Food packers who fill pouches by machine often still load the cartons by hand, with 20 kg of goods to lift each time. They need a drop-type vertical case packer, which sets a complete layer of pouches into an open carton from above. The buyer runs the machine and pays for its repairs, so wearing parts should be few, standard and quick to reach.

The machine stands in a dry packing hall, is wiped down every shift, and joins two existing parallel lines. Stops at the carton side must not halt the pouch filler at once. About 240 machines a year are planned. The maker is a packaging-machine builder with general machining, sheet-metal, welding and assembly shops. Castings, mouldings, forgings, gears, coatings and automation parts can be bought nearby.

| Need | Target or limit |
|---|---|
| Pouches | 110 x 190 x 67 mm, arriving in two lanes; eight per carton, four by two |
| Payload | 20 kg per layer |
| Output | at least 6 cartons a minute |
| Carton | 500 x 440 x 200 mm outside, 4 mm board, top open; convertible down to 220 x 150 mm |
| Lines | pouches 975 mm and cartons 800 mm above the floor, centre lines 700 mm apart |
| Waiting pouches | at least 40 ahead of the loading point |
| Space, doors shut | 5,600 x 2,250 x 2,900 mm high |
| Mass | at most 1,000 kg |
| Supply | 380 V three-phase, 1.5 kW; air 0.5 to 0.7 MPa, G1/2 |
| Access to moving parts | distances to ISO 13855 |
| Factory cost | at most €24,000 |

## Design

**What one carton asks**

Six cartons a minute leave 10 s for each. In that time 20 kg must cross 700 mm between the lines and go down to the carton's floor. The layer is 440 mm long, and the carton measures 492 x 432 mm inside, so the layer needs guiding past the board edges.

**Carry the layer, don't let it fall**

Trapdoors over the carton would be simple, but the layer would fall the carton's depth, and a pusher would still have to bring it 700 mm across. A robot would carry 20 kg plus about 7 kg of gripper, and would take too much of €24,000. I choose a two-axis suction head on a portal, with the carton bed in front and the pouch belt behind.

**Forty pouches in waiting**

A line brake releases four rows at a time, and three gates each hold one layer. That is 24 pouches. From the brake's front edge back, 1,580 mm of belt holds 14 rows, or 28 more. A short belt feeding only the pick station would stop the filler at every carton fault.

A 0.37 kW motor with a 40:1 worm gearbox drives the modular belt at 15 m/min, through chain wheels of 19 and 27 teeth. A layer then takes about 4 s from the last gate to the end stop. The belt has free rollers in its top, so that it can run on under held pouches; I count on a friction of 0.1 there. With 1,700 N of pouches, about 140 N of belt on the upper run, friction of 0.2 on the wear strips, 70 N of drag from a full queue and about 80 N from the layers held at the gates and the end stop, the pull is about 520 N. The brake presses its row onto the belt with 628 N (bore 40 at 0.5 MPa), which adds 190 N. At 97 mm radius that is 69 N m on the drive shaft and 48 N m on the gearbox, against 70 N m rated and 105 N m at peak.

At a friction of 0.4 the brake holds 250 N. The queue and the pressed row drag with about 130 N. On a plain belt, with a friction of 0.3, they would drag with 390 N, and equal chain wheels would ask 108 N m of the gearbox, more than its peak. Brake and drive can bear a friction of up to 0.19 on the rollers. This is the line's weak spot: the frictions and the brake's pressure have to be tested. Such rollers pull weakly, so whether each layer's last row still gets through the narrowing lane guides has to be tested too.

The HDPE wear strips are 4,360 mm long and grow about 20 mm over 30 K. Each is pinned at one end and slides on its aluminium carrier.

**Three heights, so a servo lift**

The lift stops at carrying height, on the pouches 314 mm lower, and on the carton's floor 485 mm lower. An air cylinder has the force but only two firm positions. The loaded head is about 35 kg, or 343 N. A 400 W servo gives 1.27 N m; through 20:1 and a pinion of 24 mm radius that is 1,058 N before losses, at 377 mm/s. The gearbox sees 25 N m and is rated at 40. The motor's brake holds the head when power fails.

The column is a 70 mm square aluminium extrusion with a C45 rack and one size 20 rail. Fully raised, its cap screws stay 25 mm below the hood.

Eight 60 mm bellows cups hold the layer. I count on 95 N each, or 760 N against 196 N of pouches; real pouch film has to be tested.

**Two ends, so an air traverse**

The traverse needs only its two ends, so the cost aim decides for a 50 x 700 cylinder over a second servo axis. It gives 982 N out and 825 N in at 0.5 MPa, for about 57 kg. The column occupies the middle, so the cylinder sits 300 mm to one side. At 0.7 MPa this twists the carriage with 412 N m, about 1 kN on each of four rail blocks.

Shock absorbers stand 190 mm from the middle on the same side, so that landing force and thrust nearly balance in twist. A landing brings 7 J of motion and 21 J of thrust work; each absorber takes 58 J.

The two beams are 80 mm square tube with 2.5 mm walls. Each sags about 0.2 mm under half the moving weight. Their rail seats are milled after welding, in one setting.

**A funnel that enters the carton**

Its throat of 460 x 400 mm leads the layer in. Four acetal flaps lean inward to enter the carton, then hang plumb, 5 mm from its walls. At the lowest position their tips are 71 mm above the carton's floor. The 67 mm pouches therefore lie just below them, and two small cylinders can spread the outer rows by 15 mm each.

At rest the funnel leaves 29 mm above a 200 mm carton and 18 mm below the travelling layer. Two 50 x 320 cylinders lift it, with a 25 mm hardened rod between them. The rod takes the tilt but cannot stop rotation, so the piston rods do that through flanges with 0.7 mm of play. This lets the funnel's front move about 1.4 mm sideways, within the flaps' 5 mm gap.

**Stainless stock, no press tools**

Daily wiping calls for 304 for the frame, covers and stands. Tube walls of 2 to 2.5 mm and covers of 1.2 mm keep the mass down. At 240 machines a year I use sawn tube and bar, and laser-cut and bent sheet, so no piece is stamped or moulded. Bends have an inside radius of at least the sheet's thickness, and jigs place the holes. Carriage and head plates are milled aluminium for flat seats.

Both conveyors use the same motor and gearbox size; only the ratio differs. Bearings, chains, cylinders, rails and switchgear are catalogue parts, which serves the owner's repair budget.

**Leads that follow two axes**

Servo leads and head hoses climb the right wall and hang in a loop to the carriage. The hoses continue in a rolling loop to the column's top. The electrical cabinet hangs outside on the right, where its doors open without entering the machine.

**Building and reaching it**

The frame is welded first. The carton bed goes in from the left, then the long conveyor slides in on its stand. Gates, funnel, traverse and lift follow, then electrics and covers. A 740 x 1,450 mm doorway gives access to the bed drive. Slotted mounts tension the chains, and screws set the belt tails.

**Check against the brief**

- Pouches and carton: met; the 440 x 386 mm layer clears the throat by 10 and 7 mm a side.
- Smaller cartons: guides met, adjusting from 146 to 510 mm apart, and the carton's eye still sees a 220 mm carton. Funnel, head plate, cup bars, pick station and stop finger must be changed; the smaller ones aren't drawn yet, so the conversion stays open.
- Payload: lift force met, with about three times the loaded weight; cup grip to be tested.
- Output: to be tested. Travel takes 7.1 s and small motions about 0.7 s, leaving 2.2 s for ramps and vacuum.
- Line heights and spacing: met, at 975, 800 and 700 mm.
- Waiting pouches: to be tested. There is room for 52. At the frictions assumed, the brake can hold 250 N and its 28 pouches ask about 130 N, and a full belt asks 48 of the gearbox's 70 N m. Both have to be tested with real pouches.
- Carton-side stops: missed once a door opens or a light curtain trips. The safety relay then cuts the pouch belt's power and the air as well, so the filler has to stop at once. Belt, brake and gates need a safety circuit and an air valve of their own, and a guard toward the carton side.
- Wearing parts: mostly standard, but quick reach isn't shown. The wear strips only slide out lengthwise, 4,360 mm toward the filler's line; they must be divided unless they can bend clear of it.
- Space: met, about 5,060 x 2,040 x 2,590 mm over handle, buttons and signal tower, of 5,600 x 2,250 x 2,900 mm allowed.
- Mass: to be tested; estimates run from 790 to 890 kg.
- Supply: air connection met, at G1/2. Motors total 1,140 W at the shaft and controls about 100 W, which leaves 260 W of the 1,500 W for losses. At full load together the motors would lose more, so the mains draw over a cycle has to be worked out, then tested.
- ISO 13855: missed on present assumptions. A stopping time of 0.09 s asks 180 mm (2,000 mm/s x 0.09 s), but the carton stop is 117 mm and a flap actuator 160 mm from their light curtains. Blanked beams ask about 260 mm, more than the funnel frame's 216 mm. Stopping time must be measured, and the adjoining carton conveyors must carry guard tunnels before the machine runs. The line brake and the gates work on the open pouch belt, where nothing keeps a hand out: before release they need a clear tunnel with a switched lid, long enough that no arm reaches the brake from its mouth. Its length, and how its lid opens round the gates, the guides' knobs and the hoses, have to be worked out; the model still lacks this tunnel.
- Factory cost: not costed; the parts and hours must be priced against €24,000 before release. The air traverse, shared drives and pieces without press tools or moulds serve it.

design.py (build123d, millimetres) builds the pieces and their assembly, and ends with product, the parts list, where each made piece names the folder of its shop programs. Its other words: bodies: what moves as one, the first standing still; joins: how the copies of a body hold; joints: a tree, each at 0 in the pose drawn; stops: copies that meet at the end of a range; couples: gears, screws, belts and cables; cables: drawn only; order: each copy with the way it comes from, and how far; show: about six seconds of the product at work; carries: the load of its use; yearly: how many are made in a year; spec: the ratings, loads, sizes and flows of such a product; drives: what moves each axis; tools: tool points with their payload. Part 1 of 7:

FILE: design.py
"""Drop-type vertical case packer.

Pouches come along the long conveyor in two lanes. The line brake lets four rows go at a time, the gates hold each such layer in turn,
and the belt carries it on to the end stop at the back of the cabinet. A gate shuts only in the gap between two layers.
A suction head lifts the layer, carries it forward and lowers it through a funnel into the carton on the bed.
Cartons come half-slotted, or with their top flaps tab-locked down. Funnel, head plate, cup bars, pick station and stop finger are change parts.
Light curtains close the three openings in the cabinet's sides, and are gated only while a layer or a carton passes.
x runs along the conveyors from the cabinet's left face, y back from its front face, z up from the floor.
"""

import math

from build123d import *


RIGHT, LEFT, BACK, FRONT, UP, DOWN = (1, 0, 0), (-1, 0, 0), (0, 1, 0), (0, -1, 0), (0, 0, 1), (0, 0, -1)
BOTH = (-1, 1)

# ---- Standards and stock
PITCH = {4: 0.7, 5: 0.8, 6: 1, 8: 1.25, 10: 1.5, 16: 2, 20: 2.5}  # ISO 261 coarse
CLEARANCE = {4: 4.5, 5: 5.5, 6: 6.6, 8: 9, 10: 11}  # ISO 273 medium
CAP_HEAD = {4: (7, 3), 5: (8.5, 4), 6: (10, 5), 8: (13, 6), 10: (16, 8)}  # ISO 4762: head, key
BUTTON_HEAD = {4: (7.6, 2.2, 2.5), 5: (9.5, 2.75, 3), 6: (10.5, 3.3, 4), 8: (14, 4.4, 5)}  # ISO 7380: head, height, key
FLANGED_HEAD = {5: 11.8, 6: 13.6}  # ISO 7380-2
NUT = {4: (7, 3.2), 6: (10, 5.2), 8: (13, 6.8), 10: (16, 8.4), 16: (24, 8), 20: (30, 10)}  # ISO 10511, from M16 ISO 4035: flats, height of the hexagon
RIVET_NUT = {4: (6.1, 8), 5: (7.1, 9), 6: (9.1, 11)}  # hole, and length as set
RIVET_SINK = 1  # their heads lie flush
G14, G14_PITCH = 13.16, 1.337  # ISO 228 G1/4
BUTTON_HOLE = 22.3  # IEC 60947-5-1
EYE_D, EYE_TAIL = 18, 32  # M18 x 1 sensor barrel
EYE_REACH, EYE_SCREW = 70, 12  # on a sensor's bracket
BUMPER_D, BUMPER_SEAT = 25, 6  # rubber buffers, and what their screw clamps
BEND_R = {1.2: 1.2, 2: 2, 2.5: 2.5, 3: 4, 4: 5, 5: 7, 6: 9}  # inside radius by thickness
SKIN = 1.2  # covers and panels
PANE, PANE_PLAY = 5, 2.5  # clear guards, and the room round their screws in which they grow
SLEEVE_D, ACCESS_D = 14, 11  # round an M8 bolt in box tube, and for the head of an M6
LEAD_IN = 0.5  # chamfer at the mouth of a fit
TUBE_R = 4  # corner radius of box tube

# ---- Portal frame and hood
WIDTH, HEIGHT = 1160, 2200
DEPTH = 1900
MID = WIDTH / 2
TUBE, TUBE_WALL, LIGHT_WALL, SILL, POST_W = 80, 2.5, 2, 120, 160
BASE_Z, TOP_Z = 125, 1815  # underside and top of the frame
SILL_Z = BASE_Z + SILL
BED_Z, WAIST_Z, REAR_Z = 635, 1240, 1135  # tops of the bed rails, the waist rails and the rear rail
FOOT_PLATE = 20
POST_Z, FLOOR_Z = BASE_Z + FOOT_PLATE, BASE_Z + 10
SIDE_SPAN, REAR_SPAN = DEPTH - 2 * TUBE, WIDTH - 2 * TUBE
LEFT_X, RIGHT_X, FRONT_Y, REAR_Y = TUBE / 2, WIDTH - TUBE / 2, TUBE / 2, DEPTH - TUBE / 2
PANEL_INSET, GUARD_LAP = 6, 60
INFEED_Y, OUTLET_Y = 1500, 1700  # where the left and the right filler panel begin
SIDE_SCREW_Y = [DEPTH / 2 + 520 * k for k in (-1.5, -0.5, 0.5, 1.5)]
REAR_SCREW_X = [MID + 420 * k for k in (-1, 0, 1)]
CROSS_Y, CROSS_INSET = 660, 10  # the low cross member
HOOD_OVER, HOOD_FLANGE = 2, 62
HOOD_SCREW_Y = [DEPTH / 2 + 700 * s for s in BOTH]
TOWER_AT, TOWER_D, TOWER_POLE, TOWER_BODY, LENS_H, TOWER_SCREW = (1125, 40), 54, 178, 65, 48, 22
FOOT_D, FOOT_STUD_Z, FOOT_TOP = 110, 48, 190

# ---- Control column
COLUMN_X = 900
COLUMN_MID = (COLUMN_X + WIDTH) / 2
WINDOW = (COLUMN_MID - 104, COLUMN_MID + 104, 1480, 1630)
HATCH, HATCH_LAP = (COLUMN_MID - 97, COLUMN_MID + 97, 1320, 1650), 24
SELECTOR_X, STOP_X, BUTTON_Z = COLUMN_MID - 56, COLUMN_MID + 56, 1365
BUZZER_X, BUZZER_Z = 1000, 1445
GROMMET_D, COLUMN_WAYS = 50, [(1000, 295), (1000, 1720)]  # for cables
COLUMN_TERMINALS = (160, 96, 55, 6)  # width, height, depth, poles
STRIP_X, IO_X, STRIP_Z, STRIP_RAIL = 985, 1100, 1555, 170

# ---- Guard door
DOOR_GAP, DOOR_OPEN, DOOR_SWING = 5, 96, 166
DOOR_W = COLUMN_X - POST_W - 2 * DOOR_GAP
DOOR_Z = SILL_Z + DOOR_GAP
DOOR_H = TOP_Z - SILL - DOOR_GAP - DOOR_Z
STILE, DOOR_T, PANE_LAP = 50, 20, 24
HINGE_OFF, HINGE_H, HINGE_LEAF, HINGE_END = 7, 40, 24, 70
HANDLE_Z, HANDLE_PITCH, HANDLE_EDGE = 975, 180, 14
CATCH_X, CATCH_H, CATCH_UP, CATCH_SCREW, STRIKE_T = 820, 30, 16, 18, 4
DOOR_BUMPER_H, DOOR_AJAR = 40, math.radians(180 - DOOR_SWING)  # wide open, the door's rail and head lie on two buffers
DOOR_BUMPER_X = POST_W + DOOR_GAP / 2 - BUMPER_D / 2 - ((DOOR_BUMPER_H - HINGE_OFF) * math.cos(DOOR_AJAR) - HINGE_OFF) / math.sin(DOOR_AJAR)

# ---- What both conveyors share
HALF = 275  # from a lane's middle to the outside of its side plates
SIDE_T, SIDE_FLANGE, SIDE_BOLT = 3, 60, 42
SHAFT_D, KEY_W, KEY_H, KEY_SEAT, KEY_TOP = 25, 8, 7, 4, 15.8  # DIN 6885
KEYS = {"Key": 25, "Long key": 40}
BEARING_BOLTS, BEARING_LONG, BEARING_FLANGE, BEARING_GRUB = 99, 130, 14, 31  # two-bolt flange unit, ISO 3228
SHAFT_OUT = HALF + 42
CROSS_BAR = 30
TAKE_UP, TAKE_UP_AT = 20, 85
GEAR_CENTRES, GEAR_HALF, GEAR_COLLAR, GEAR_BOLT = 50, 46, 12, 30  # size 50 worm gearbox
CONV_RATIO, BED_RATIO = 40, 20  # with their chains, 15 and 22 m/min
MOTOR_END, MOTOR_BOX_X, MOTOR_GLAND_Z = 293, -200, 136  # frame 71 motor, from the gearbox's output
SPACER_D, SPACER_L = 20, 45
PLATE = 6
GUIDE = 222  # from a lane's middle to the faces of its guides
ROD_D, ROD_L, SHORT_ROD_L = 12, 206, 100
POST_D, POST_BAR = 24, 30
POST_TOP, POST_NECK, POST_FLAT, POST_FOOT, POST_SCREWS = 20, -50, -70, -202, (-150, -185)  # heights from the rod's axis
POST_DROP = 30  # a post's slot lets its guide down for low cartons
POST_SLOT_Z, POST_SLOT_L = (sum(POST_SCREWS) + POST_DROP) / 2, POST_SCREWS[0] - POST_SCREWS[1] + POST_DROP + 6

# ---- Carton bed
LANE_Y = 425
BED_X0, BED_X1, BED_H, BED_LIP = -60, 1210, 160, 30
DECK_T, DECK_SLOT, BED_BELT_T, BED_BELT_W = 2, 56, 3, 440
DECK_Z = BED_Z + BED_H
DECK_APRON, APRON_OUT = 158, 5  # the deck's infeed end is folded down before the idler's nip
DECK_SCREW_X = [MID + 330 * k for k in (-1.5, -0.5, 0.5, 1.5)]
ROLLER_D, ROLLER_L, ROLLER_WALL = 100, 450, 3
CROWN, CROWN_L = 0.4, 110  # the rollers' ends taper, so that the belt centres itself
ROLLER_Z = DECK_Z + DECK_T - ROLLER_D / 2
BED_TAIL_X, BED_HEAD_X = 60, 1020
BED_BARS = [(MID + 300 * s, z) for s in BOTH for z in (665, 765)]
BED_GUIDE_Z, BED_GUIDE_H, BED_GUIDE_T = 925, 45, 20
BED_GUIDE_X0, BED_GUIDE_FLARE = -85, (38, 16)  # the lead-in, long and deep
BED_GUIDE_RELIEF = (80, 10)  # long and deep: wide open and let down, the rear guide clears the conveyor gearbox's collar
BED_POST_X = {-1: (-35, 1190), 1: (220, 1100)}
CHAIN_PITCH, CHAIN_TEETH, CHAIN_ROLLER = 12.7, 19, 8.51  # ISO 606 08B-1
HEAD_TEETH = 27  # the wheel on the long conveyor's drive shaft gears the belt down
CHAINS = {"Chain": 66, "Conveyor chain": 172}  # links
CHAIN_CENTRES, CONV_CHAIN_CENTRES = [(links - (CHAIN_TEETH + far) / 2) / 2 * CHAIN_PITCH for links, far in zip(CHAINS.values(), (CHAIN_TEETH, HEAD_TEETH))]
CHAIN_R, HEAD_R = [CHAIN_PITCH / 2 / math.sin(math.pi / teeth) for teeth in (CHAIN_TEETH, HEAD_TEETH)]
CHAIN_LEAN = 5  # from plumb
CHAIN_Y, CHAIN_KEY = 116, 11
BED_MOTOR_X = BED_HEAD_X - CHAIN_CENTRES * math.sin(math.radians(CHAIN_LEAN))
BED_MOTOR_Z = ROLLER_Z - CHAIN_CENTRES * math.cos(math.radians(CHAIN_LEAN))
BED_MOTOR_Y = LANE_Y - HALF + SPACER_L + GEAR_HALF
MOTOR_PLATE_Y = LANE_Y - HALF - PLATE
MOTOR_PLATE = [(700, 372), (1068, 372), (1068, 705), (928, 705), (928, 622), (700, 622)]
MOTOR_SLOTS = [(945, 675), (1014, 675)]  # a key reaches them beside the chain
CHAIN_GUARD = (682, 1080, 357, 636)
CHAIN_GUARD_NECK, CHAIN_GUARD_TOP, STANDOFF = 922, 810, 45
STANDOFFS = [(715, 390), (715, 600), (880, 495)]  # all three lie in the doorway
CARTON_L, CARTON_W = 500, 440
SHORTEST_CARTON = 220
CARTON_STOP_X, CARTON_CLAMP_X, CARTON_STOP_Z = 975, 450, 862
CARTON_EYE_X = MID + SHORTEST_CARTON / 2 - 30  # every carton covers the eye at its stop finger

# ---- Guided cylinders, by bore: stroke, width, height, body length, gap, plate, half pitch of the guide rods, of the screws
GUIDED = {25: (15, 93, 42, 53, 6, 10, 32, 15), 32: (50, 112, 48, 88, 10, 12, 39, 19), 40: (50, 120, 54, 94, 10, 12, 43, 19)}
GUIDED_SCREW, GUIDED_THREAD = 16, {25: 10, 32: 14, 40: 13}  # from each end of the body, and how deep
STOP_STROKE, STOP_W, STOP_H, STOP_BODY, STOP_GAP, STOP_PLATE, _, STOP_SCREW = GUIDED[32]
GRIP_STROKE, GRIP_W, GRIP_H, GRIP_BODY, GRIP_GAP, GRIP_PLATE, _, GRIP_SCREW = GUIDED[25]
BRAKE_H = GUIDED[40][2]
STOP_NOSE = STOP_GAP + STOP_PLATE
PAD_T, WIDE_PAD, LINING = 20, (-58, 22), (160, 70, 3)

# ---- ISO 15552 cylinders, bore 50
ISO_E, ISO_LENGTH, ISO_CAP, ISO_BOLTS, ISO_COLLAR, ISO_NOSE, ISO_THREAD = 65, 106, 33, 46.5, 40, 37, 32
ROD_HOLE = 24  # the rod's M16 x 1.5 floats in it
COUPLING_D, COUPLING_L = 45, 70  # the traverse's self-aligning coupling
ALIGNER_W, ALIGNER_T, ALIGNER_SCREW = 50, 12, 25  # the funnel's floating flanges
NIPPLE = 16  # height of a push-in fitting

# ---- Funnel
FUNNEL_STROKE, FUNNEL_OUT = 320, 95
FUNNEL_UP = 50  # at rest: the carton passes under it, and the layer over it
FUNNEL_CYL_X, FUNNEL_CYL_Y, FUNNEL_CYL_Z = 290, 770, 960
SHELF_Z = FUNNEL_CYL_Z - ISO_LENGTH - FUNNEL_STROKE
BUSH_Z, BUSH_L, BUSH_D, BUSH_SCREW, BUSH_FLANGE = 806, 112, 40, 18, 8
YOKE_Z = FUNNEL_CYL_Z + ISO_NOSE + FUNNEL_OUT
YOKE_L, YOKE_W, YOKE_T, ARM_X = 650, 70, 12, 120
FUNNEL_ROD_L, HOSE_HOLE_X = 795, 170
FLAP_X, FLAP_Y, FLAP_GAP = 245, 215, 20  # hinge lines from the middle, and from them to the frame
FLAP_LEAN, FLAP_T = 17.5, 4  # open, the flaps hang plumb inside their pins, 5 clear of the carton's walls
LONG_PIN_Z, SHORT_PIN_Z, FUNNEL_Z = 1146, 1130, 1190
FRAME_X, FRAME_Y = FLAP_X + FLAP_GAP + PLATE, FLAP_Y + FLAP_GAP + PLATE
FRAME_H, FRONT_BAR_H = 90, 25
LONG_FLAP, SHORT_FLAP = (231, 182, 176), (201, 152, 159)  # half width at the pin, at the outlet, length
FLAP_SCREWS = (-150, 0, 150)
RIM_X, RIM_Y, RIM_H, RIM_FLARE, RIM_CORNER = 230, 200, 31, 35, 6  # the rims lean out and lead the layer in
PIN_D, GATE_SHAFT_D, FLAT_DEPTH, PIN_STUB, BUSH_WALL = 12, 16, 2, 25, 1
PIN_BUSH_D, GATE_BUSH_D = PIN_D + 2 * BUSH_WALL, GATE_SHAFT_D + 2 * BUSH_WALL
# Vane actuators: diameter, length, radius of the screws and ports, screw thread, shaft
FLAP_VANE, GATE_VANE = (50, 40, 18.5, 5, PIN_D), (100, 80, 38, 6, GATE_SHAFT_D)
_, VANE_L, VANE_SCREW, *_ = FLAP_VANE
_, GATE_VANE_L, GATE_VANE_SCREW, *_ = GATE_VANE

# ---- Long conveyor
CONV_Y, CONV_Z, CONV_H, CONV_LIP = 1125, 740, 215, 20  # the lips stay 5 clear of the belt
CONV_X0, SPLICE_X, CONV_X1 = -3555, -1040, 1075
SPLICE_Z, SPLICE_SCREW = 865, 30
BELT_Z, BELT_T, BELT_W, BELT_PITCH, BELT_TEETH, BELT_LINKS = 975, 10, 500, 25.4, 24, 173
BELT_R = 92  # inside of the belt round its sprockets
DRIVE_Z = BELT_Z - BELT_T - BELT_R
HEAD_X = CONV_CHAIN_CENTRES  # the gearmotor turns a jack shaft at x = 0, and a chain the drive shaft beyond the end stop
TAIL_X = HEAD_X - BELT_LINKS * BELT_PITCH
SPROCKET_Y, SPROCKET_KEY = (-170, -60, 60, 170), 8  # four long keys press the acetal with 15 MPa at 70 N m
CONV_CHAIN_Y, CHAIN_STUB = HALF + 46, 34  # from the lane's middle, and the shafts' ends beyond it
DRIVE_GUARD_X, DRIVE_GUARD_D, DRIVE_GUARD_H, DRIVE_GUARD_FOOT = -76, 88, 116, 24
CONV_MOTOR_Y = CONV_Y - HALF - SPACER_L - PLATE - GEAR_HALF
ANCHOR_Y, ANCHOR_Z = CONV_Y - HALF - SPACER_L, 675  # the torque arm's lug on the left bed rail
# Each wear strip slides on a tee, and is pinned at one end only, so that it can grow
WEAR_W, WEAR_H, WEAR_TOP, WEAR_Y = 28, 16, 4, (-238, 0, 238)
TEE_W, TEE_H, TEE_HEAD, TEE_STEM = 20, 16, 4, 12
WEAR_X0, WEAR_GROWTH, STRIP_PIN, STRIP_PLAY = -3435, 20, 40, 0.3
TEE_L = 4380
TEE_Z = BELT_Z - BELT_T - WEAR_TOP
RIB_Y, RIB_W, RIB_H = 218, 4, 6  # the belt's guide tabs run between the outer wear strips
BAR_X = [-3110 + 490 * k for k in range(7)] + [MID + 245 * s for s in BOTH]
BAR_Z = TEE_Z - TEE_H - CROSS_BAR / 2
RETURN_X, RETURN_Z, RETURN_D, SAG = [*BAR_X[:7:2], MID], 821, 20, 35  # the return run has room to sag twice as far
TAIL_COVER_X, TAIL_CHEEK, TAIL_COVER_SCREWS = -3568, (40, 135), [(-3542, z) for z in (780, 920)]
STOP_BOX, STOP_BOX_H, STOP_BOX_SCREW, STOP_BOXES = 68, 53, 42, {-1: (-3345, 795), 1: (-2130, 880)}
SADDLE_BOLT, SADDLE_W = 45, 70
RAIL_Z, STRIP_H, STRIP_T, BACKING_H, BACKING_T = 1012, 50, 12, 40, 6
TAIL_RAIL, HEAD_RAIL = (-3540, -1702), (-1700, 75)
STRIP_LIP = 3  # a guide strip wraps the edges of its back, and is pinned to it once
BRIDGE_X, BRIDGE_W, BRIDGE_Z0, BRIDGE_Z, BRIDGE_T = -1885, 300, 800, 1345, 5
BRIDGE_WINDOW = (BRIDGE_X - 67, BRIDGE_X + 67, 985, 1265)
BRIDGE_SCREW, BRACKET_SCREW_Z = 125, (820, 885)
BRAKE_Z, BRAKE_HANGER_W = 1112, 200  # face of the brake's cylinder, and its hanger
VALVE_PLATE = [(-2174, 1397), (-2075, 1230), (-1975, 1230), (-1975, 1400), (-2018, 1442)]
POST_X = (-3270, -2825, -2255, BRIDGE_X, -1515, -870, -215)
GATE_X = [-1440 + 655 * k for k in range(3)]
GATE_Z, GATE_LEAN, GATE_SWING, GATE_LANE = 1280, 19, 38, 110
UPRIGHT_W, UPRIGHT_T, UPRIGHT_Z0, UPRIGHT_Z = 55, 10, 805, 1332
GATE_HALF = HALF + UPRIGHT_T
HUB_D, HUB_BORE, HUB_L, HUB_FLAT, HUB_SCREW = 60, GATE_SHAFT_D + 0.1, 40, 20, 12
PADDLE_L, PADDLE_W, PADDLE_T, PADDLE_TOP = 290, 150, 4, 22  # face on to the pouches
SPRING_PIN_D, SPRING_PIN_L = 4.5, 50  # ISO 8752, across hub and shaft
PIN_FLATS = {  # diameter, half span, and the flats from and to
    name: (d, half, [*flats, (half + 1, half + PIN_STUB)])
    for name, d, half, flats in (
        ("Long flap pin", PIN_D, FRAME_X, [(-LONG_FLAP[0] - 1, LONG_FLAP[0] + 1)]),
        ("Short flap pin", PIN_D, FRAME_Y, [(-SHORT_FLAP[0] - 1, SHORT_FLAP[0] + 1)]),
        ("Gate shaft", GATE_SHAFT_D, GATE_HALF, []),
    )
}
DIVIDER, DIVIDER_T, DIVIDER_SCREW_Z = (-1650, HEAD_RAIL[1], 985, 1095), 8, 1070

# ---- Pick station: two shelves over the belt's edges carry the lane guides and the end stop's table
POUCH = (110, 190, 67)  # along the lane, across it, high
LAYER_HALF = POUCH[1] + 3  # the lanes close up, so that the layer passes the funnel's rim
STATION_L, STATION_T, STATION_Z0, STATION_Z = 940, 2, 915, 983
STATION_SCREW_X, STATION_SCREW_Z = [MID + 400 * s for s in BOTH], 932
STATION_EYE_X, STATION_EYE_Z = [MID + 1.5 * POUCH[0] * s for s in BOTH], STATION_SCREW_Z + EYE_REACH
LANE_GUIDE_L, LANE_GUIDE_H, LANE_GUIDE_FOOT, TAPER_L, TAPER = 430, 50, 22, 250, 7.5
END_STOP_X, TABLE_L = MID + 2 * POUCH[0], 165
STATION_PLATE = [(150, STATION_Z0), (1060, STATION_Z0), (1060, 1240), (930, 1365), (650, 1365), (715, 1165), (250, 1165), (250, 1380), (150, 1380)]

# ---- Screwed jambs close the side walls up to the conveyors, and carry the light curtains
JAMBS = {  # x, and y from and to
    "Entry jamb": (TUBE, TUBE + 2, LANE_Y - HALF - 2),
    "Middle jamb": (TUBE, LANE_Y + HALF + 2, CONV_Y - HALF - 2),
    "Rear jamb": (TUBE, CONV_Y + HALF + 2, INFEED_Y + 20),
    "Exit jamb": (WIDTH, TUBE + 2, LANE_Y - HALF - 2),
}
JAMB_SCREW_Z, JAMB_EDGE = (BED_Z - TUBE / 2, WAIST_Z - TUBE / 2), 15
JAMB_WAYS, HOSE_NOTCH = [(1460, 706), (1460, 1122)], (820, 698, 758)
CURTAIN_W, CURTAIN_D, CURTAIN_LUG, CURTAIN_TOP = 15, 24, 10, 1140
BEAM_WINDOW = (18, 33, 6)  # in the carton guides: each web over and under it shades one beam at most, which is blanked
CURTAINS = {"Carton light curtain": 340, "Lane light curtain": 160}  # height of the field

# ---- Conveyor stand and blank rack
LEG, LEG_Z, BRACE, BRACE_Z = 50, 110, 40, 220
LEG_X = [-1065 - 1210 * k for k in range(3)]
LEG_Y, LEG_HEAD_T, LEG_HEAD_W, LEG_HEAD_H, LEG_BOLT = 245, 4, 136, 107, 48
END_PLATE_SCREW = 35
RACK_Y, RACK_FRONT_Y, RACK_LEG_X, RACK_ARM_Z = REAR_Y, 1600, (-2335, -660), 870
BEARER_X, TIE_X = (-2355, -200), (-930, -720)
RACK_Z = RACK_ARM_Z + 1.5 * BRACE
RACK_TUBE, RACK_TOP, RACK_POST_X = 30, 1440, (-1890, -1620, -1350)
TRAY_X, TRAY_TOP, GUSSET = -1090, 1175, (425, 590)
BOARD = 4  # corrugated board
SPARE_CARTON, OPEN_CARTON_X, OPEN_CARTON_H = (330, 480, 310), -3050, 207

# ---- Traverse
TRAVERSE = CONV_Y - LANE_Y
BEAM_X, RAIL_PAD_W, RAIL_PAD_T = 190, 40, 12
RAIL_W, RAIL_SHOULDER = 20, 3  # both seats and their shoulders are milled in one setting on the welded frame
RAIL_Y, RAIL_L, RAIL_PITCH, RAIL_SEAT = 815, 1000, 60, 9  # size 20 profile rail
BLOCK_H, BLOCK_HOLES, BLOCK_Y = 30, (18, 16), (365, 565)
CARRIAGE_Z, CARRIAGE_T = TOP_Z + RAIL_PAD_T + BLOCK_H, 20
CARRIAGE = (MID - 220, MID + 220, 262, 612)
CARRIAGE_WINDOW = [(478, 345), (676, 345), (676, 382), (640, 382), (640, 488), (548, 488), (548, 552), (478, 552)]
PUSH_X, PUSH_Z = 880, CARRIAGE_Z + CARRIAGE_T / 2
LUG_X, LUG_Y, LUG, LUG_SCREW_X = (660, 905), 202, 40, (680, 735, 788)
PUSH_Y = LUG_Y + COUPLING_L + 2 * NUT[16][1] + TRAVERSE + ISO_NOSE
CYL_FOOT_T, CYL_FOOT_BOLT = 5, (50, 28)
BUFFER_X, BUFFER_Y = MID + BEAM_X, (LUG_Y - LUG, CARRIAGE[3] + TRAVERSE)  # on the beam next to the cylinder
BUFFER_OUT, BUFFER_W, BUFFER_PLATE = 37, 70, 20
BUFFER_FOOT, BUFFER_FOOT_T = (-55, 45), 15  # from the back of its plate; it spreads the blow along the thin-walled beam

# ---- Lift and head
LIFT_DOWN, LIFT_UP, LIFT_TRAVEL, LIMIT_AHEAD = 450, 55, 45, 5  # to each buffer, the height for traversing, and a switch's lead on its buffer
HEAD_Z, HEAD_T, HEAD_L, HEAD_W = 1396, 12, 370, 280
MAST, MAST_WALL, MAST_L, MAST_SCREW = 70, 6, 690, 26
MAST_Z = HEAD_Z + HEAD_T
MAST_TOP, CAP_T = MAST_Z + MAST_L, 12
LIFT_RAIL_Z, LIFT_RAIL_L, LIFT_BLOCK_Z = MAST_Z + MAST_L / 2, 680, (1518, 1600)
MODULE, PINION_TEETH, PINION_Z, PINION_BORE = 2, 24, 1613, 14
BACKLASH, PINION_KEY = 0.1, (5, 9.3)
RACK_X, RACK_W, RACK_GAPS = 573, 20, 91
RACK_L = (RACK_GAPS - 1) * math.pi * MODULE
RACK_Z0 = PINION_Z - 13 * math.pi * MODULE
RACK_SCREWS = [33 + 125 * k for k in range(5)]
PINION_Y = LANE_Y + MAST / 2 + RACK_W - MODULE + MODULE * PINION_TEETH / 2
LIFT_BUMPER_H, LIFT_STOP = 15, 30
HANGER_X, HANGER_T, HANGER_Y, HANGER_Z = MID + MAST / 2 + BLOCK_H, 20, (380, 550), MAST_Z + LIFT_UP + LIFT_BUMPER_H
HANGER_NECK = 455  # the head's tubes rise behind the hanger's narrow foot
LIFT_STOP_AT = (HANGER_X + HANGER_T / 2, HANGER_Y[0] - LIFT_STOP / 2)
LIFT_STOP_L = MAST_TOP - LIFT_DOWN - LIFT_BUMPER_H - HANGER_Z
# Each limit switch looks at the rack's side, and opens when the rack's end has passed
LIMIT_D, LIMIT_Y, LIMIT_REACH, LIMIT_TAIL = 12, 469, HANGER_X + HANGER_T - RACK_X - RACK_W - 2, 16  # M12 x 1
LIMIT_Z = (round(RACK_Z0 + LIFT_UP - LIMIT_AHEAD), round(RACK_Z0 + RACK_L - LIFT_DOWN + LIMIT_AHEAD))
CHEEK_X, CHEEK_T, CHEEK_Y, CHEEK_Z = 553, 12, 465, 1560
SERVO, PLANET_L, SERVO_L, PLANET_SPIGOT, PLANET_CIRCLE, PLANET_RATIO = 62, 55, 125, 40, 52, 20
PLANET_TIP = RACK_X + RACK_W - CHEEK_X - 0.5
SERVO_PLUGS, SERVO_SPIGOT = (-22, -48), 50
CUP_PITCH, CUP_Y, CUP_Z, CUP_D, CUP_BAR, CUP_BAR_H = POUCH[0], 100, 1360, 60, 25, 30
CUP_H = 49
MANIFOLD_X, MANIFOLD_H, PLUG_L, VACUUM_HOSE = 470, 25, 14, 10

# ---- Electrical cabinet
BOX_D, BOX_Y, BOX_Z, BOX_LIP = 265, (720, 1720), (320, 1235), 25
BOX_X = WIDTH + BOX_D
BOX_FLOOR_Z = 375
BOX_DOOR_W, BOX_DOOR_T, BOX_DOOR_OPEN, BOX_DOOR_SWING = 498, 25, (48, 88), (202, 203)
BOX_BOLTS = [(y, z - TUBE / 2) for y in (800, 1640) for z in (BED_Z, WAIST_Z)]
CABLE_WINDOW, CABLE_WINDOW_L = (1340, 410), 400
GEAR_PLATE = (765, 1670, 450, 1222)
PILLAR_L, PILLAR_STUD, PILLAR_THREAD = 45, 14, 22
GEAR_X = WIDTH + SKIN + PILLAR_L + 2  # face of the mounting plate
DIN_Y, DIN_L, DIN_Z = 1220, 760, (1090, 870)
DIN_SCREWS, STRIP_SCREWS = (-368, 0, 368), (-60, 60)
DRIVES_Z, DRIVE_SCREW, DRIVE_HALF = 610, 85, 75
RESISTOR_Y, RESISTOR_W, RESISTOR_H = 860, 40, 22
CONTACT_DEPTH, MAINS_DEPTH = 44, 45
SCREEN_Z, SCREEN_SCREW, BOX_BUTTON_Z = 1060, (106, 76), 880
# Two tongues turn behind the cabinet's lips, and a lap on the rear door holds the front door
LOCK_EDGE, LOCK_L, TONGUE, TONGUE_T, LIP_H, DOOR_LAP = 45, 30, 35, 3, 22, (-18, 12)
BOX_LOCK_Z = (BOX_FLOOR_Z + LOCK_EDGE, BOX_Z[1] - LOCK_EDGE)
DOG_Y, DOG_H, DOG_REACH = 70, 30, 12  # a dog under the top lip keeps a shut door on its hinges
SEAL_W, SEAL_H, LAP_SEAL = 14, 28, (20, 6)
INLET_X, INLET_Z, ISOLATOR_Z, INLET_SCREW = 1320, 480, 1090, 30
EARTH_Z, LUG_SHEET, STUD_FLANGE, DOOR_EARTH, FRAME_EARTH_Y = 410, 0.8, 1, (110, 700), 1500  # earth studs
# On the top-hat rails: row, place along it, width, height, depth, poles
SWITCHGEAR = {
    "Breaker": (0, (1540, 1480, 1420, 1360), 54, 85, 75, 3),
    "Contactor": (0, (1280, 1225), 45, 80, 95, 4),
    "Safety relay": (0, (1160,), 45, 100, 115, 3),
    "Power supply": (0, (1080,), 40, 125, 115, 4),
    "Controller": (1, (1020,), 220, 90, 85, 20),
    "Terminal row": (1, (1380,), 250, 60, 48, 32),
}

# ---- Slotted strips that the leads and tubes are tied to
TIE_W, TIE_T = 36, 2
RELIEF_X, RELIEF_Z, RELIEF_L = 1230, 414, 440
RISER_Y, RISER_Z = 828, (480, 1800)
LOOP_Y, LOOP_L = 950, 190
CABLE_ARM_Y, CABLE_ARM_Z, CABLE_ARM_L = 588, 1712, 105
HOSE_ARM_L, HOSE_ARM_FOOT, HOSE_ARM_SCREWS = 60, 44, (-14, -32)
HEAD_ARM_Y, HEAD_ARM_Z, CHEEK_ARM_Y, CHEEK_ARM_Z = 448, (2040, 1555), 544, 1770

# ---- Air
VALVE_PITCH, VALVE_END, VALVE_BASE, VALVE_TOP, VALVE_PORT = 22, 18, 30, 90, 14
VALVES = {"Main valve island": 7, "Gate valve island": 4, "Brake valve": 1}
EJECTOR_X, EJECTOR_Z, EJECTOR_SCREW = 385, 258, 80
AIR_ENTRY = (900, 290)  # the main's way through the rear panel


# ======== Where each copy stands


def aim(point, z, x=None):
    """A place at the point whose z axis, and x axis if given, look the given ways."""
    return Plane(origin=point, z_dir=z, x_dir=x).location


def on(name, *places):
    """The places, taken on every copy of a piece."""
    return [copy * place for copy in AT[name] for place in places]


def lane_side(x, middle, side, off, z):
    """A place beside a lane, turned over on the far side so that its y axis looks at the lane."""
    return Pos(x, middle + side * off, z) * Rot(90 + 90 * side, 0, 0)


def curtain(name, x, off, middle, side, gap):
    """One stick of a light curtain. It stands off its wall the given way, a gap outside the lane's side plate, and looks across the lane."""
    return aim((x, middle + side * (HALF + gap + CURTAIN_W / 2), CURTAIN_TOP - CURTAINS[name] / 2), off, Vector(0, -side, 0).cross(Vector(off)))


def flap_pin(out, reach, z, drive):
    """A funnel pin on the side `out`, with its driven end toward `drive` and its flat inward, leaning as the flap does."""
    lean = math.radians(FLAP_LEAN)
    return aim(Vector(MID, LANE_Y, z) + Vector(out) * reach, drive, Vector(UP) * math.sin(lean) - Vector(out) * math.cos(lean))


TURNED = Rot(0, 0, 180)
DOOR_AXIS = (POST_W + DOOR_GAP / 2, -HINGE_OFF, 0)
DOOR = Pos(DOOR_AXIS) * Rot(0, 0, -DOOR_OPEN) * Pos(DOOR_GAP / 2, HINGE_OFF, DOOR_Z)
DOOR_HINGE_Z = (DOOR_Z + HINGE_END, DOOR_Z + DOOR_H - HINGE_END)
BOX_AXES = [(BOX_X, BOX_Y[0] - HINGE_OFF, 0), (BOX_X, BOX_Y[1] + HINGE_OFF, 0)]
BOX_DOORS = [Pos(axis) * Rot(0, 0, s * angle) for axis, s, angle in zip(BOX_AXES, BOTH, BOX_DOOR_OPEN)]
BOX_HINGE_Z = (BOX_FLOOR_Z + HINGE_END, BOX_Z[1] - HINGE_END)
BOX_DOOR_MID, BOX_DOOR_Z, BOX_DOOR_H = -HINGE_OFF - BOX_DOOR_W / 2, (BOX_FLOOR_Z + BOX_Z[1]) / 2, BOX_Z[1] - BOX_FLOOR_Z
BOX_LOCK_Y = -HINGE_OFF - BOX_DOOR_W + 35
LOCKS = [BOX_DOORS[1] * aim((BOX_DOOR_T, BOX_LOCK_Y, z), RIGHT, BACK) for z in BOX_LOCK_Z]
CABINET_FEET = [(POST_W / 2, FRONT_Y), (COLUMN_MID, FRONT_Y), (LEFT_X, REAR_Y), (RIGHT_X, REAR_Y)]
CONVEYOR_FEET = [(x, CONV_Y + s * LEG_Y) for x in LEG_X for s in BOTH] + [(x, RACK_Y) for x in RACK_LEG_X]
PANEL_X = (PANEL_INSET, WIDTH - PANEL_INSET - SKIN)
BUFFERS = [Pos(BUFFER_X, y + s * (BUFFER_OUT + BUFFER_PLATE), TOP_Z) * Rot(0, 0, 90 + 90 * s) for y, s in zip(BUFFER_Y, BOTH)]

AT = {
    # frame
    "Hinge post": [Pos(POST_W / 2, FRONT_Y, POST_Z)],
    "Control column": [Pos(COLUMN_MID, 0, POST_Z)],
    "Column back": [Pos(COLUMN_MID, TUBE - TUBE_WALL, POST_Z)],
    "Rear post": [Pos(LEFT_X, REAR_Y, POST_Z), Pos(RIGHT_X, REAR_Y, POST_Z) * Rot(0, 0, -90)],
    "Post foot plate": [Pos(*CABINET_FEET[0], BASE_Z)],
    "Column foot plate": [Pos(*CABINET_FEET[1], BASE_Z)],
    "Rear foot plate": [Pos(*p, BASE_Z) for p in CABINET_FEET[2:]],
    "Front rail": [Pos(POST_W, FRONT_Y, SILL_Z - SILL / 2)],
    "Front band": [Pos(POST_W, FRONT_Y, TOP_Z - SILL / 2)],
    "Left sill": [Pos(LEFT_X, TUBE, SILL_Z - SILL / 2)],
    "Right sill": [Pos(RIGHT_X, TUBE, SILL_Z - SILL / 2)],
    "Left bed rail": [Pos(LEFT_X, TUBE, BED_Z - TUBE / 2)],
    "Right bed rail": [Pos(RIGHT_X, TUBE, BED_Z - TUBE / 2)],
    "Guard rail": [Pos(LEFT_X, TUBE, WAIST_Z - TUBE / 2)],
    "Cabinet rail": [Pos(RIGHT_X, TUBE, WAIST_Z - TUBE / 2)],
    "Left top rail": [Pos(LEFT_X, TUBE, TOP_Z - TUBE / 2)],
    "Right top rail": [Pos(RIGHT_X, TUBE, TOP_Z - TUBE / 2)],
    "Top beam": [Pos(MID + s * BEAM_X, TUBE, TOP_Z - TUBE / 2) for s in BOTH],
    "Cylinder tie": [Pos(MID + BEAM_X + TUBE / 2, PUSH_Y - CYL_FOOT_BOLT[1], TOP_Z - TUBE / 2)],
    "Rear sill": [Pos(TUBE, REAR_Y, SILL_Z - SILL / 2)],
    "Rear rail": [Pos(TUBE, REAR_Y, REAR_Z - TUBE / 2)],
    "Rear top rail": [Pos(TUBE, REAR_Y, TOP_Z - TUBE / 2)],
    "Cross member": [Pos(CROSS_INSET, CROSS_Y, SILL_Z + TUBE / 2)],
    "Rail pad": [Pos(MID + s * BEAM_X, RAIL_Y, TOP_Z) for s in BOTH],
    "Buffer foot": BUFFERS,
    "Buffer plate": BUFFERS,
    "Anchor lug": [Pos(LEFT_X, ANCHOR_Y, BED_Z)],
    "Saddle": [Pos(TUBE, CONV_Y, CONV_Z), Pos(WIDTH - TUBE, CONV_Y, CONV_Z) * TURNED],
    "Floor panel": [Pos(TUBE, TUBE, FLOOR_Z)],
    "Left low panel": [Pos(PANEL_X[0], TUBE, SILL_Z)],
    "Right low panel": [Pos(PANEL_X[1], TUBE, SILL_Z)],
    "Left filler panel": [Pos(TUBE - PANEL_INSET - SKIN, INFEED_Y, BED_Z)],
    "Right filler panel": [Pos(PANEL_X[1], OUTLET_Y, BED_Z)],
    "Right top panel": [Pos(PANEL_X[1], TUBE, WAIST_Z)],
    "Rear panel": [Pos(TUBE, DEPTH - PANEL_INSET - SKIN, SILL_Z)],
    "Left guard": [Pos(-PANE, DEPTH / 2, WAIST_Z)],
    "Rear guard": [Pos(MID, DEPTH, REAR_Z)],
    **{name: [Pos(x, y, BED_Z)] for name, (x, y, _) in JAMBS.items()},
    "Carton light curtain": [curtain("Carton light curtain", x, off, LANE_Y, s, gap) for x, off, gaps in ((TUBE + SKIN, RIGHT, (2, 2)), (WIDTH, LEFT, (2, 24))) for s, gap in zip(BOTH, gaps)],
    "Lane light curtain": [curtain("Lane light curtain", TUBE + SKIN, RIGHT, CONV_Y, s, 2) for s in BOTH],
    "Cabinet foot": [Pos(*p, 0) for p in CABINET_FEET],
    "Cabinet foot stud": [Pos(*p, 0) for p in CABINET_FEET],
    "Lock nut M20": [aim((*p, BASE_Z), DOWN) for p in CABINET_FEET],
    # hood and tower
    "Hood": [Pos(MID, DEPTH / 2, HEIGHT)],
    "Hood side": [Pos(-HOOD_OVER, DEPTH / 2, TOP_Z), Pos(WIDTH + HOOD_OVER, DEPTH / 2, TOP_Z) * TURNED],
    "Clinch nut": [Pos(x, y, TOP_Z + SKIN) for x in (LEFT_X, RIGHT_X) for y in HOOD_SCREW_Y],
    "Tower base": [Pos(*TOWER_AT, HEIGHT)],
    **{f"{colour} lens": [Pos(*TOWER_AT, HEIGHT + TOWER_POLE + TOWER_BODY + k * LENS_H)] for k, colour in enumerate(("Green", "Amber", "Red"))},
    # control column
    "Hatch cover": [Pos(COLUMN_MID, TUBE, STRIP_Z)],
    "Short top hat rail": [aim((STRIP_X, TUBE, STRIP_Z), FRONT, UP)],
    "Column terminals": [aim((STRIP_X, TUBE, STRIP_Z), FRONT, UP)],
    "Sensor box": [aim((IO_X, TUBE, STRIP_Z), FRONT, UP), Pos(BRIDGE_X + 60, CONV_Y - 170, BRIDGE_Z + BRIDGE_T)],
    "Legend plate": [aim((x, 0, BUTTON_Z), FRONT, RIGHT) for x in (SELECTOR_X, STOP_X)],
    "Selector switch": [aim((SELECTOR_X, -1, BUTTON_Z), FRONT, RIGHT)],
    "Stop button": [aim((STOP_X, -1, BUTTON_Z), FRONT, RIGHT), BOX_DOORS[1] * aim((BOX_DOOR_T, BOX_DOOR_MID, BOX_BUTTON_Z), RIGHT, BACK)],
    "Selector contacts": [aim((SELECTOR_X, TUBE_WALL, BUTTON_Z), FRONT, RIGHT)],
    "Stop contacts": [aim((STOP_X, TUBE_WALL, BUTTON_Z), FRONT, RIGHT), BOX_DOORS[1] * aim((BOX_DOOR_T - SKIN, BOX_DOOR_MID, BOX_BUTTON_Z), RIGHT, BACK)],
    "Buzzer": [aim((BUZZER_X, 0, BUZZER_Z), FRONT, RIGHT)],
    "Ring nut": [aim((BUZZER_X, TUBE_WALL, BUZZER_Z), FRONT), *[lock * Pos(0, 0, -SKIN) for lock in LOCKS]],
    # guard door
    "Hinge stile": [DOOR * Pos(STILE / 2, DOOR_T / 2, 0)],
    "Handle stile": [DOOR * Pos(DOOR_W - STILE / 2, DOOR_T / 2, DOOR_H) * Rot(0, 180, 0)],
    "Door rail": [DOOR * Pos(DOOR_W, DOOR_T / 2, STILE / 2) * Rot(0, -90, 0)],
    "Door head": [DOOR * Pos(0, DOOR_T / 2, DOOR_H - STILE / 2) * Rot(0, 90, 0)],
    "Door pane": [DOOR * Pos(DOOR_W / 2, DOOR_T, DOOR_H / 2)],
    "Door handle": [DOOR * aim((DOOR_W - HANDLE_EDGE, 0, HANDLE_Z - DOOR_Z), FRONT, UP)],
    "Strike": [DOOR * aim((CATCH_X - POST_W - DOOR_GAP, DOOR_T, z), BACK) for z in (CATCH_UP - DOOR_GAP, DOOR_H + DOOR_GAP - CATCH_UP)],
    "Door switch": [Pos(CATCH_X, DOOR_T + STRIKE_T, SILL_Z), Pos(CATCH_X, DOOR_T + STRIKE_T, TOP_Z - SILL) * Rot(0, 180, 0)],
    "Door bumper": [aim((DOOR_BUMPER_X, 0, z), FRONT) for z in (DOOR_Z + STILE / 2, DOOR_Z + DOOR_H - STILE / 2)],
    "Left pin leaf": [Pos(DOOR_AXIS) * Pos(0, 0, z) for z in DOOR_HINGE_Z] + [Pos(BOX_AXES[0]) * Pos(0, 0, z) for z in BOX_HINGE_Z],
    "Left socket leaf": [Pos(DOOR_AXIS) * Rot(0, 0, -DOOR_OPEN) * Pos(0, 0, z) for z in DOOR_HINGE_Z] + [BOX_DOORS[0] * Pos(0, 0, z) for z in BOX_HINGE_Z],
    "Right pin leaf": [Pos(BOX_AXES[1]) * Pos(0, 0, z) for z in BOX_HINGE_Z],
    "Right socket leaf": [BOX_DOORS[1] * Pos(0, 0, z) for z in BOX_HINGE_Z],
    # electrical cabinet
    "Cabinet shell": [Pos(WIDTH, BOX_Y[0], BOX_Z[0])],
    "Cabinet end": [Pos(WIDTH, BOX_Y[0], z) for z in (BOX_FLOOR_Z, BOX_Z[1] - SKIN)],
    "Mounting plate": [Pos(GEAR_X, DIN_Y, DIN_Z[1])],
    "Front cabinet door": [BOX_DOORS[0] * Pos(0, 0, BOX_FLOOR_Z)],
    "Rear cabinet door": [BOX_DOORS[1] * Pos(0, 0, BOX_FLOOR_Z)],
    "Touchscreen": [BOX_DOORS[1] * aim((BOX_DOOR_T, BOX_DOOR_MID, SCREEN_Z), RIGHT, BACK)],
    "Cabinet lip": [Pos(BOX_X - SKIN - SIDE_T, BOX_Y[0] + BOX_LIP, z) for z in (BOX_FLOOR_Z + SKIN, BOX_Z[1] - SKIN - LIP_H)],
    "Door lap": [BOX_DOORS[1] * Pos(BOX_DOOR_T, -HINGE_OFF - BOX_DOOR_W, BOX_FLOOR_Z)],
    "Door dog": [door * Pos(0, -s * DOG_Y, BOX_Z[1] - SKIN - LIP_H - 2) for door, s in zip(BOX_DOORS, BOTH)],
    "Door seal": [door * aim((BOX_DOOR_T - SKIN, s * BOX_DOOR_MID, BOX_DOOR_Z), LEFT, UP) for door, s in zip(BOX_DOORS, BOTH)],
    "Lap seal": [BOX_DOORS[1] * aim((BOX_DOOR_T / 2, -HINGE_OFF - BOX_DOOR_W, BOX_DOOR_Z), FRONT, UP)],
    "Pillar": [aim((WIDTH + SKIN, y, z), RIGHT) for y, z in BOX_BOLTS],
    "Pillar nut": [aim((GEAR_X, y, z), RIGHT) for y, z in BOX_BOLTS],
    "Cabinet lock": [LOCKS[0] * Rot(0, 0, -90), LOCKS[1]],
    "Lock insert": LOCKS,
    "Relief bridge": [Pos(RELIEF_X, CABLE_WINDOW[0], RELIEF_Z) * Rot(0, 0, 90)],
    "Cable riser": [aim((WIDTH - TUBE, RISER_Y, RISER_Z[0]), LEFT, UP)],
    "Loop hanger": [aim((WIDTH - 10, LOOP_Y, TOP_Z - TUBE), DOWN, LEFT)],
    "Cable arm": [Pos(HANGER_X + HANGER_T, CABLE_ARM_Y, CABLE_ARM_Z)],
    "Hose arm": [Pos(MID - MAST / 2, HEAD_ARM_Y, z) for z in HEAD_ARM_Z] + [Pos(CHEEK_X, CHEEK_ARM_Y, CHEEK_ARM_Z)],
    "Top hat rail": [aim((GEAR_X, DIN_Y, z), RIGHT, BACK) for z in DIN_Z],
    **{name: [aim((GEAR_X, y, DIN_Z[row]), RIGHT, BACK) for y in ys] for name, (row, ys, *_) in SWITCHGEAR.items()},
    "Frequency drive": [aim((GEAR_X, y, DRIVES_Z), RIGHT, BACK) for y in (1400, 1300)],
    "Servo drive": [aim((GEAR_X, 1200, DRIVES_Z), RIGHT, BACK)],
    "Braking resistor": [aim((GEAR_X, RESISTOR_Y, DRIVES_Z), RIGHT, BACK)],
    "Mains inlet": [aim((INLET_X, BOX_Y[1], INLET_Z), BACK, LEFT)],
    "Earth stud": [aim((INLET_X, BOX_Y[1] - SKIN, EARTH_Z), FRONT, LEFT)]
    + [door * aim((BOX_DOOR_T - SKIN, -s * DOOR_EARTH[0], DOOR_EARTH[1]), LEFT, UP) for door, s in zip(BOX_DOORS, BOTH)]
    + [aim((RIGHT_X, FRAME_EARTH_Y, SILL_Z), UP, LEFT)],
    "Window grommet": [aim((PANEL_X[1], *CABLE_WINDOW), RIGHT, BACK)],
    "Column grommet": [aim((x, TUBE - TUBE_WALL, z), BACK, RIGHT) for x, z in COLUMN_WAYS],
    "Panel grommet": [aim((AIR_ENTRY[0], DEPTH - PANEL_INSET - SKIN, AIR_ENTRY[1]), BACK, RIGHT)] + [aim((TUBE, y, z), RIGHT, BACK) for y, z in JAMB_WAYS],
    "Isolator": [aim((INLET_X, BOX_Y[1], ISOLATOR_Z), BACK, LEFT)],
    # air
    "Air service unit": [aim((RIGHT_X, DEPTH, BRACE_Z + BRACE), BACK, LEFT)],
    "Main valve island": [Pos(MID, CROSS_Y, SILL_Z + TUBE)],
    "Gate valve island": [aim((200, CONV_Y + HALF + STATION_T, 1305), FRONT, UP)],
    "Brake valve": [aim((-2060, CONV_Y - HALF - BRIDGE_T - SIDE_T, 1350), FRONT, RIGHT)],
    "Ejector": [aim((EJECTOR_X, CROSS_Y - TUBE / 2, EJECTOR_Z), FRONT, RIGHT)],
}

# Shafts lie along their own z, with the keys toward their own x.
CHAIN_WAY = (math.sin(math.radians(CHAIN_LEAN)), 0, math.cos(math.radians(CHAIN_LEAN)))
AT |= {
    "Jack shaft": [aim((0, CONV_Y, DRIVE_Z), BACK, RIGHT)],
    "Drive shaft": [aim((HEAD_X, CONV_Y, DRIVE_Z), BACK, RIGHT)],
    "Tail shaft": [aim((TAIL_X, CONV_Y, DRIVE_Z), BACK, UP)],
    "Roller shaft": [aim((BED_HEAD_X, LANE_Y, ROLLER_Z), BACK, CHAIN_WAY)],
    "Idler shaft": [aim((BED_TAIL_X, LANE_Y, ROLLER_Z), BACK, UP)],
    "Motor shaft": [aim((BED_MOTOR_X, CHAIN_Y, BED_MOTOR_Z), BACK, CHAIN_WAY)],
}
SPROCKET_KEYS = [y + SPROCKET_KEY for y in SPROCKET_Y]
SHAFTS = {  # ends, the kind of key, and the middles of the keys
    "Drive shaft": (-SHAFT_OUT + 5, CONV_CHAIN_Y + CHAIN_STUB, "Long key", (*SPROCKET_KEYS, CONV_CHAIN_Y + CHAIN_KEY)),
    "Tail shaft": (-SHAFT_OUT, SHAFT_OUT, "Long key", SPROCKET_KEYS),
    "Jack shaft": (CONV_MOTOR_Y - GEAR_HALF - GEAR_COLLAR - CONV_Y, CONV_CHAIN_Y + CHAIN_STUB, "Long key", (CONV_MOTOR_Y - CONV_Y, CONV_CHAIN_Y + CHAIN_KEY)),
    "Roller shaft": (CHAIN_Y - LANE_Y - 6, HALF - SIDE_T - 1, "Key", (CHAIN_Y + CHAIN_KEY - LANE_Y,)),
    "Idler shaft": (-SHAFT_OUT, SHAFT_OUT, "Key", ()),
    "Motor shaft": (-6, BED_MOTOR_Y + GEAR_HALF - CHAIN_Y, "Key", (CHAIN_KEY, BED_MOTOR_Y - CHAIN_Y)),
}
BEARINGS = [aim((x, CONV_Y + s * HALF, DRIVE_Z), (0, s, 0), (-s, 0, 0)) for x in (HEAD_X, TAIL_X) for s in BOTH]
BEARINGS += [aim((BED_HEAD_X, LANE_Y + s * (HALF - SIDE_T), ROLLER_Z), (0, -s, 0), (s, 0, 0)) for s in BOTH]
BEARINGS += [aim((x, y + s * HALF, z), (0, s, 0), (-s, 0, 0)) for x, y, z in ((BED_TAIL_X, LANE_Y, ROLLER_Z), (0, CONV_Y, DRIVE_Z)) for s in BOTH]
GEARMOTORS = [Pos(0, CONV_MOTOR_Y, DRIVE_Z), Pos(BED_MOTOR_X, BED_MOTOR_Y, BED_MOTOR_Z)]
CARTON_STOPS = [aim((x, LANE_Y + GUIDE + PAD_T + STOP_NOSE, CARTON_STOP_Z), FRONT, RIGHT) for x in (CARTON_STOP_X, CARTON_CLAMP_X)]
BEAM_WINDOW_X = [(place * Pos(0, 0, CURTAIN_D / 2)).position.X - MID for place in AT["Carton light curtain"][::2]]
LINE_BRAKE = aim((BRIDGE_X, CONV_Y, BRAKE_Z), DOWN, BACK)
END_STOP = aim((END_STOP_X + PAD_T + STOP_NOSE + STOP_STROKE, CONV_Y, STATION_Z + SIDE_T + STOP_H / 2), LEFT, BACK)
AT |= {
    # shared by both conveyors
    **{key: [AT[name][0] * aim((SHAFT_D / 2 - KEY_SEAT, 0, z), RIGHT, UP) for name, (*_, kind, middles) in SHAFTS.items() if kind == key for z in middles] for key in KEYS},
    "Bearing housing": BEARINGS,
    "Bearing ring": BEARINGS,

    "Take up block": [lane_side(x + TAKE_UP_AT, y, s, HALF, z) for x, y, z in ((TAIL_X, CONV_Y, DRIVE_Z), (BED_TAIL_X, LANE_Y, ROLLER_Z)) for s in BOTH],
    **{f"{owner} {part}": [place] for owner, place in zip(("Conveyor", "Bed"), GEARMOTORS) for part in ("gearbox", "motor", "rotor")},
    "Conveyor worm wheel": [GEARMOTORS[0] * aim((0, 0, 0), BACK, RIGHT)],
    "Bed worm wheel": [GEARMOTORS[1] * aim((0, 0, 0), BACK, CHAIN_WAY)],
    "Spacer": [aim((BED_MOTOR_X + a * GEAR_BOLT, LANE_Y - HALF, BED_MOTOR_Z + b * GEAR_BOLT), BACK) for a in BOTH for b in BOTH],
    "Cross bar": [Pos(x, CONV_Y, BAR_Z) for x in BAR_X] + [Pos(x, LANE_Y, z) for x, z in BED_BARS],
    "Guide post": [Pos(x, CONV_Y + s * (HALF + POST_D / 2 + BRIDGE_T * (x == BRIDGE_X)), RAIL_Z) * Rot(0, 0, 90 + 90 * s) for s in BOTH for x in POST_X]
    + [Pos(x, LANE_Y + s * (HALF + POST_D / 2), BED_GUIDE_Z) * Rot(0, 0, 90 + 90 * s) for s in BOTH for x in BED_POST_X[s]],
    "Short guide rod": [aim((x, CONV_Y + s * (GUIDE + STRIP_T + BACKING_T), RAIL_Z), (0, s, 0)) for s in BOTH for x in POST_X],
    "Guide rod": [aim((x, LANE_Y + s * (GUIDE + BED_GUIDE_T), BED_GUIDE_Z), (0, s, 0)) for s in BOTH for x in BED_POST_X[s]],
    "Stop cylinder": [*CARTON_STOPS, END_STOP],
    "Stop slide": [*CARTON_STOPS, END_STOP * Pos(0, 0, STOP_STROKE)],
    "Eye bracket": [aim((CARTON_EYE_X, LANE_Y + GUIDE + BED_GUIDE_T, BED_GUIDE_Z), BACK, DOWN)]
    + [aim((x, CONV_Y + s * GATE_LANE, UPRIGHT_Z + UPRIGHT_T), UP, LEFT) for x in GATE_X for s in BOTH]
    + [aim((x, CONV_Y - HALF - STATION_T, STATION_SCREW_Z), FRONT, UP) for x in STATION_EYE_X],
    # carton bed
    "Bed front side": [Pos(MID, LANE_Y - HALF, BED_Z)],
    "Bed rear side": [Pos(MID, LANE_Y + HALF, BED_Z)],
    "Bed deck": [Pos(MID, LANE_Y, DECK_Z)],
    "Carton belt": [Pos(BED_TAIL_X, LANE_Y, ROLLER_Z)],
    "Roller tube": AT["Roller shaft"] + AT["Idler shaft"],
    "Roller disc": [shaft * Pos(0, 0, s * (ROLLER_L / 2 - PLATE)) for shaft in AT["Roller shaft"] + AT["Idler shaft"] for s in BOTH],
    "Motor plate": [Pos(BED_MOTOR_X, MOTOR_PLATE_Y, BED_MOTOR_Z)],
    "Chain sprocket": AT["Motor shaft"] + on("Roller shaft", Pos(0, 0, CHAIN_Y - LANE_Y)) + on("Jack shaft", Pos(0, 0, CONV_CHAIN_Y)),
    "Head sprocket": on("Drive shaft", Pos(0, 0, CONV_CHAIN_Y)),
    "Chain": AT["Motor shaft"],
    "Standoff": [aim((x, MOTOR_PLATE_Y, z), FRONT) for x, z in STANDOFFS],
    "Chain guard": [Pos(CHAIN_GUARD[0], MOTOR_PLATE_Y - STANDOFF - SKIN, CHAIN_GUARD[2])],
    "Front carton guide": [Pos(MID, LANE_Y - GUIDE - BED_GUIDE_T / 2, BED_GUIDE_Z)],
    "Rear carton guide": [Pos(MID, LANE_Y + GUIDE + BED_GUIDE_T / 2, BED_GUIDE_Z)],
    "Stop bracket": [Pos(x, LANE_Y + GUIDE + BED_GUIDE_T, CARTON_STOP_Z + STOP_H / 2) for x in (CARTON_STOP_X, CARTON_CLAMP_X)],
    "Stop finger": [CARTON_STOPS[0] * Pos(0, 0, STOP_NOSE)],
    "Clamp pad": [CARTON_STOPS[1] * Pos(0, 0, STOP_NOSE)],
    # long conveyor
    "Front tail side": [Pos(SPLICE_X, CONV_Y - HALF, CONV_Z)],
    "Rear tail side": [Pos(SPLICE_X, CONV_Y + HALF, CONV_Z)],
    "Front drive side": [Pos(SPLICE_X, CONV_Y - HALF, CONV_Z)],
    "Rear drive side": [Pos(SPLICE_X, CONV_Y + HALF, CONV_Z)],
    "Splice plate": [lane_side(SPLICE_X, CONV_Y, s, HALF - SIDE_T, SPLICE_Z) for s in BOTH],
    "Return bar": [Pos(x, CONV_Y, RETURN_Z) for x in RETURN_X],
    **{name: [Pos(WEAR_X0, CONV_Y + y, TEE_Z) for y in WEAR_Y] for name in ("Strip carrier", "Wear strip")},
    "Belt sprocket": [shaft * Pos(0, 0, y) for shaft in AT["Drive shaft"] + AT["Tail shaft"] for y in SPROCKET_Y],
    "Product belt": [Pos(0, CONV_Y, DRIVE_Z)],
    "Conveyor chain": on("Jack shaft", Pos(0, 0, CONV_CHAIN_Y)),
    "Drive guard": [Pos(0, CONV_Y + HALF, DRIVE_Z)],
    "Tail cover": [Pos(TAIL_COVER_X, CONV_Y, CONV_Z)],
    "Stop box": [aim((x, CONV_Y + s * HALF, z), (0, s, 0), (-s, 0, 0)) for s, (x, z) in STOP_BOXES.items()],
    "Torque arm": [Pos(0, CONV_MOTOR_Y + GEAR_HALF, DRIVE_Z)],
    "Tail guide strip": [lane_side(TAIL_RAIL[0], CONV_Y, s, GUIDE + STRIP_T / 2, RAIL_Z) for s in BOTH],
    "Head guide strip": [lane_side(HEAD_RAIL[0], CONV_Y, s, GUIDE + STRIP_T / 2, RAIL_Z) for s in BOTH],
    "Tail guide back": [lane_side(TAIL_RAIL[0], CONV_Y, s, GUIDE + STRIP_T + BACKING_T / 2, RAIL_Z) for s in BOTH],
    "Head guide back": [lane_side(HEAD_RAIL[0], CONV_Y, s, GUIDE + STRIP_T + BACKING_T / 2, RAIL_Z) for s in BOTH],
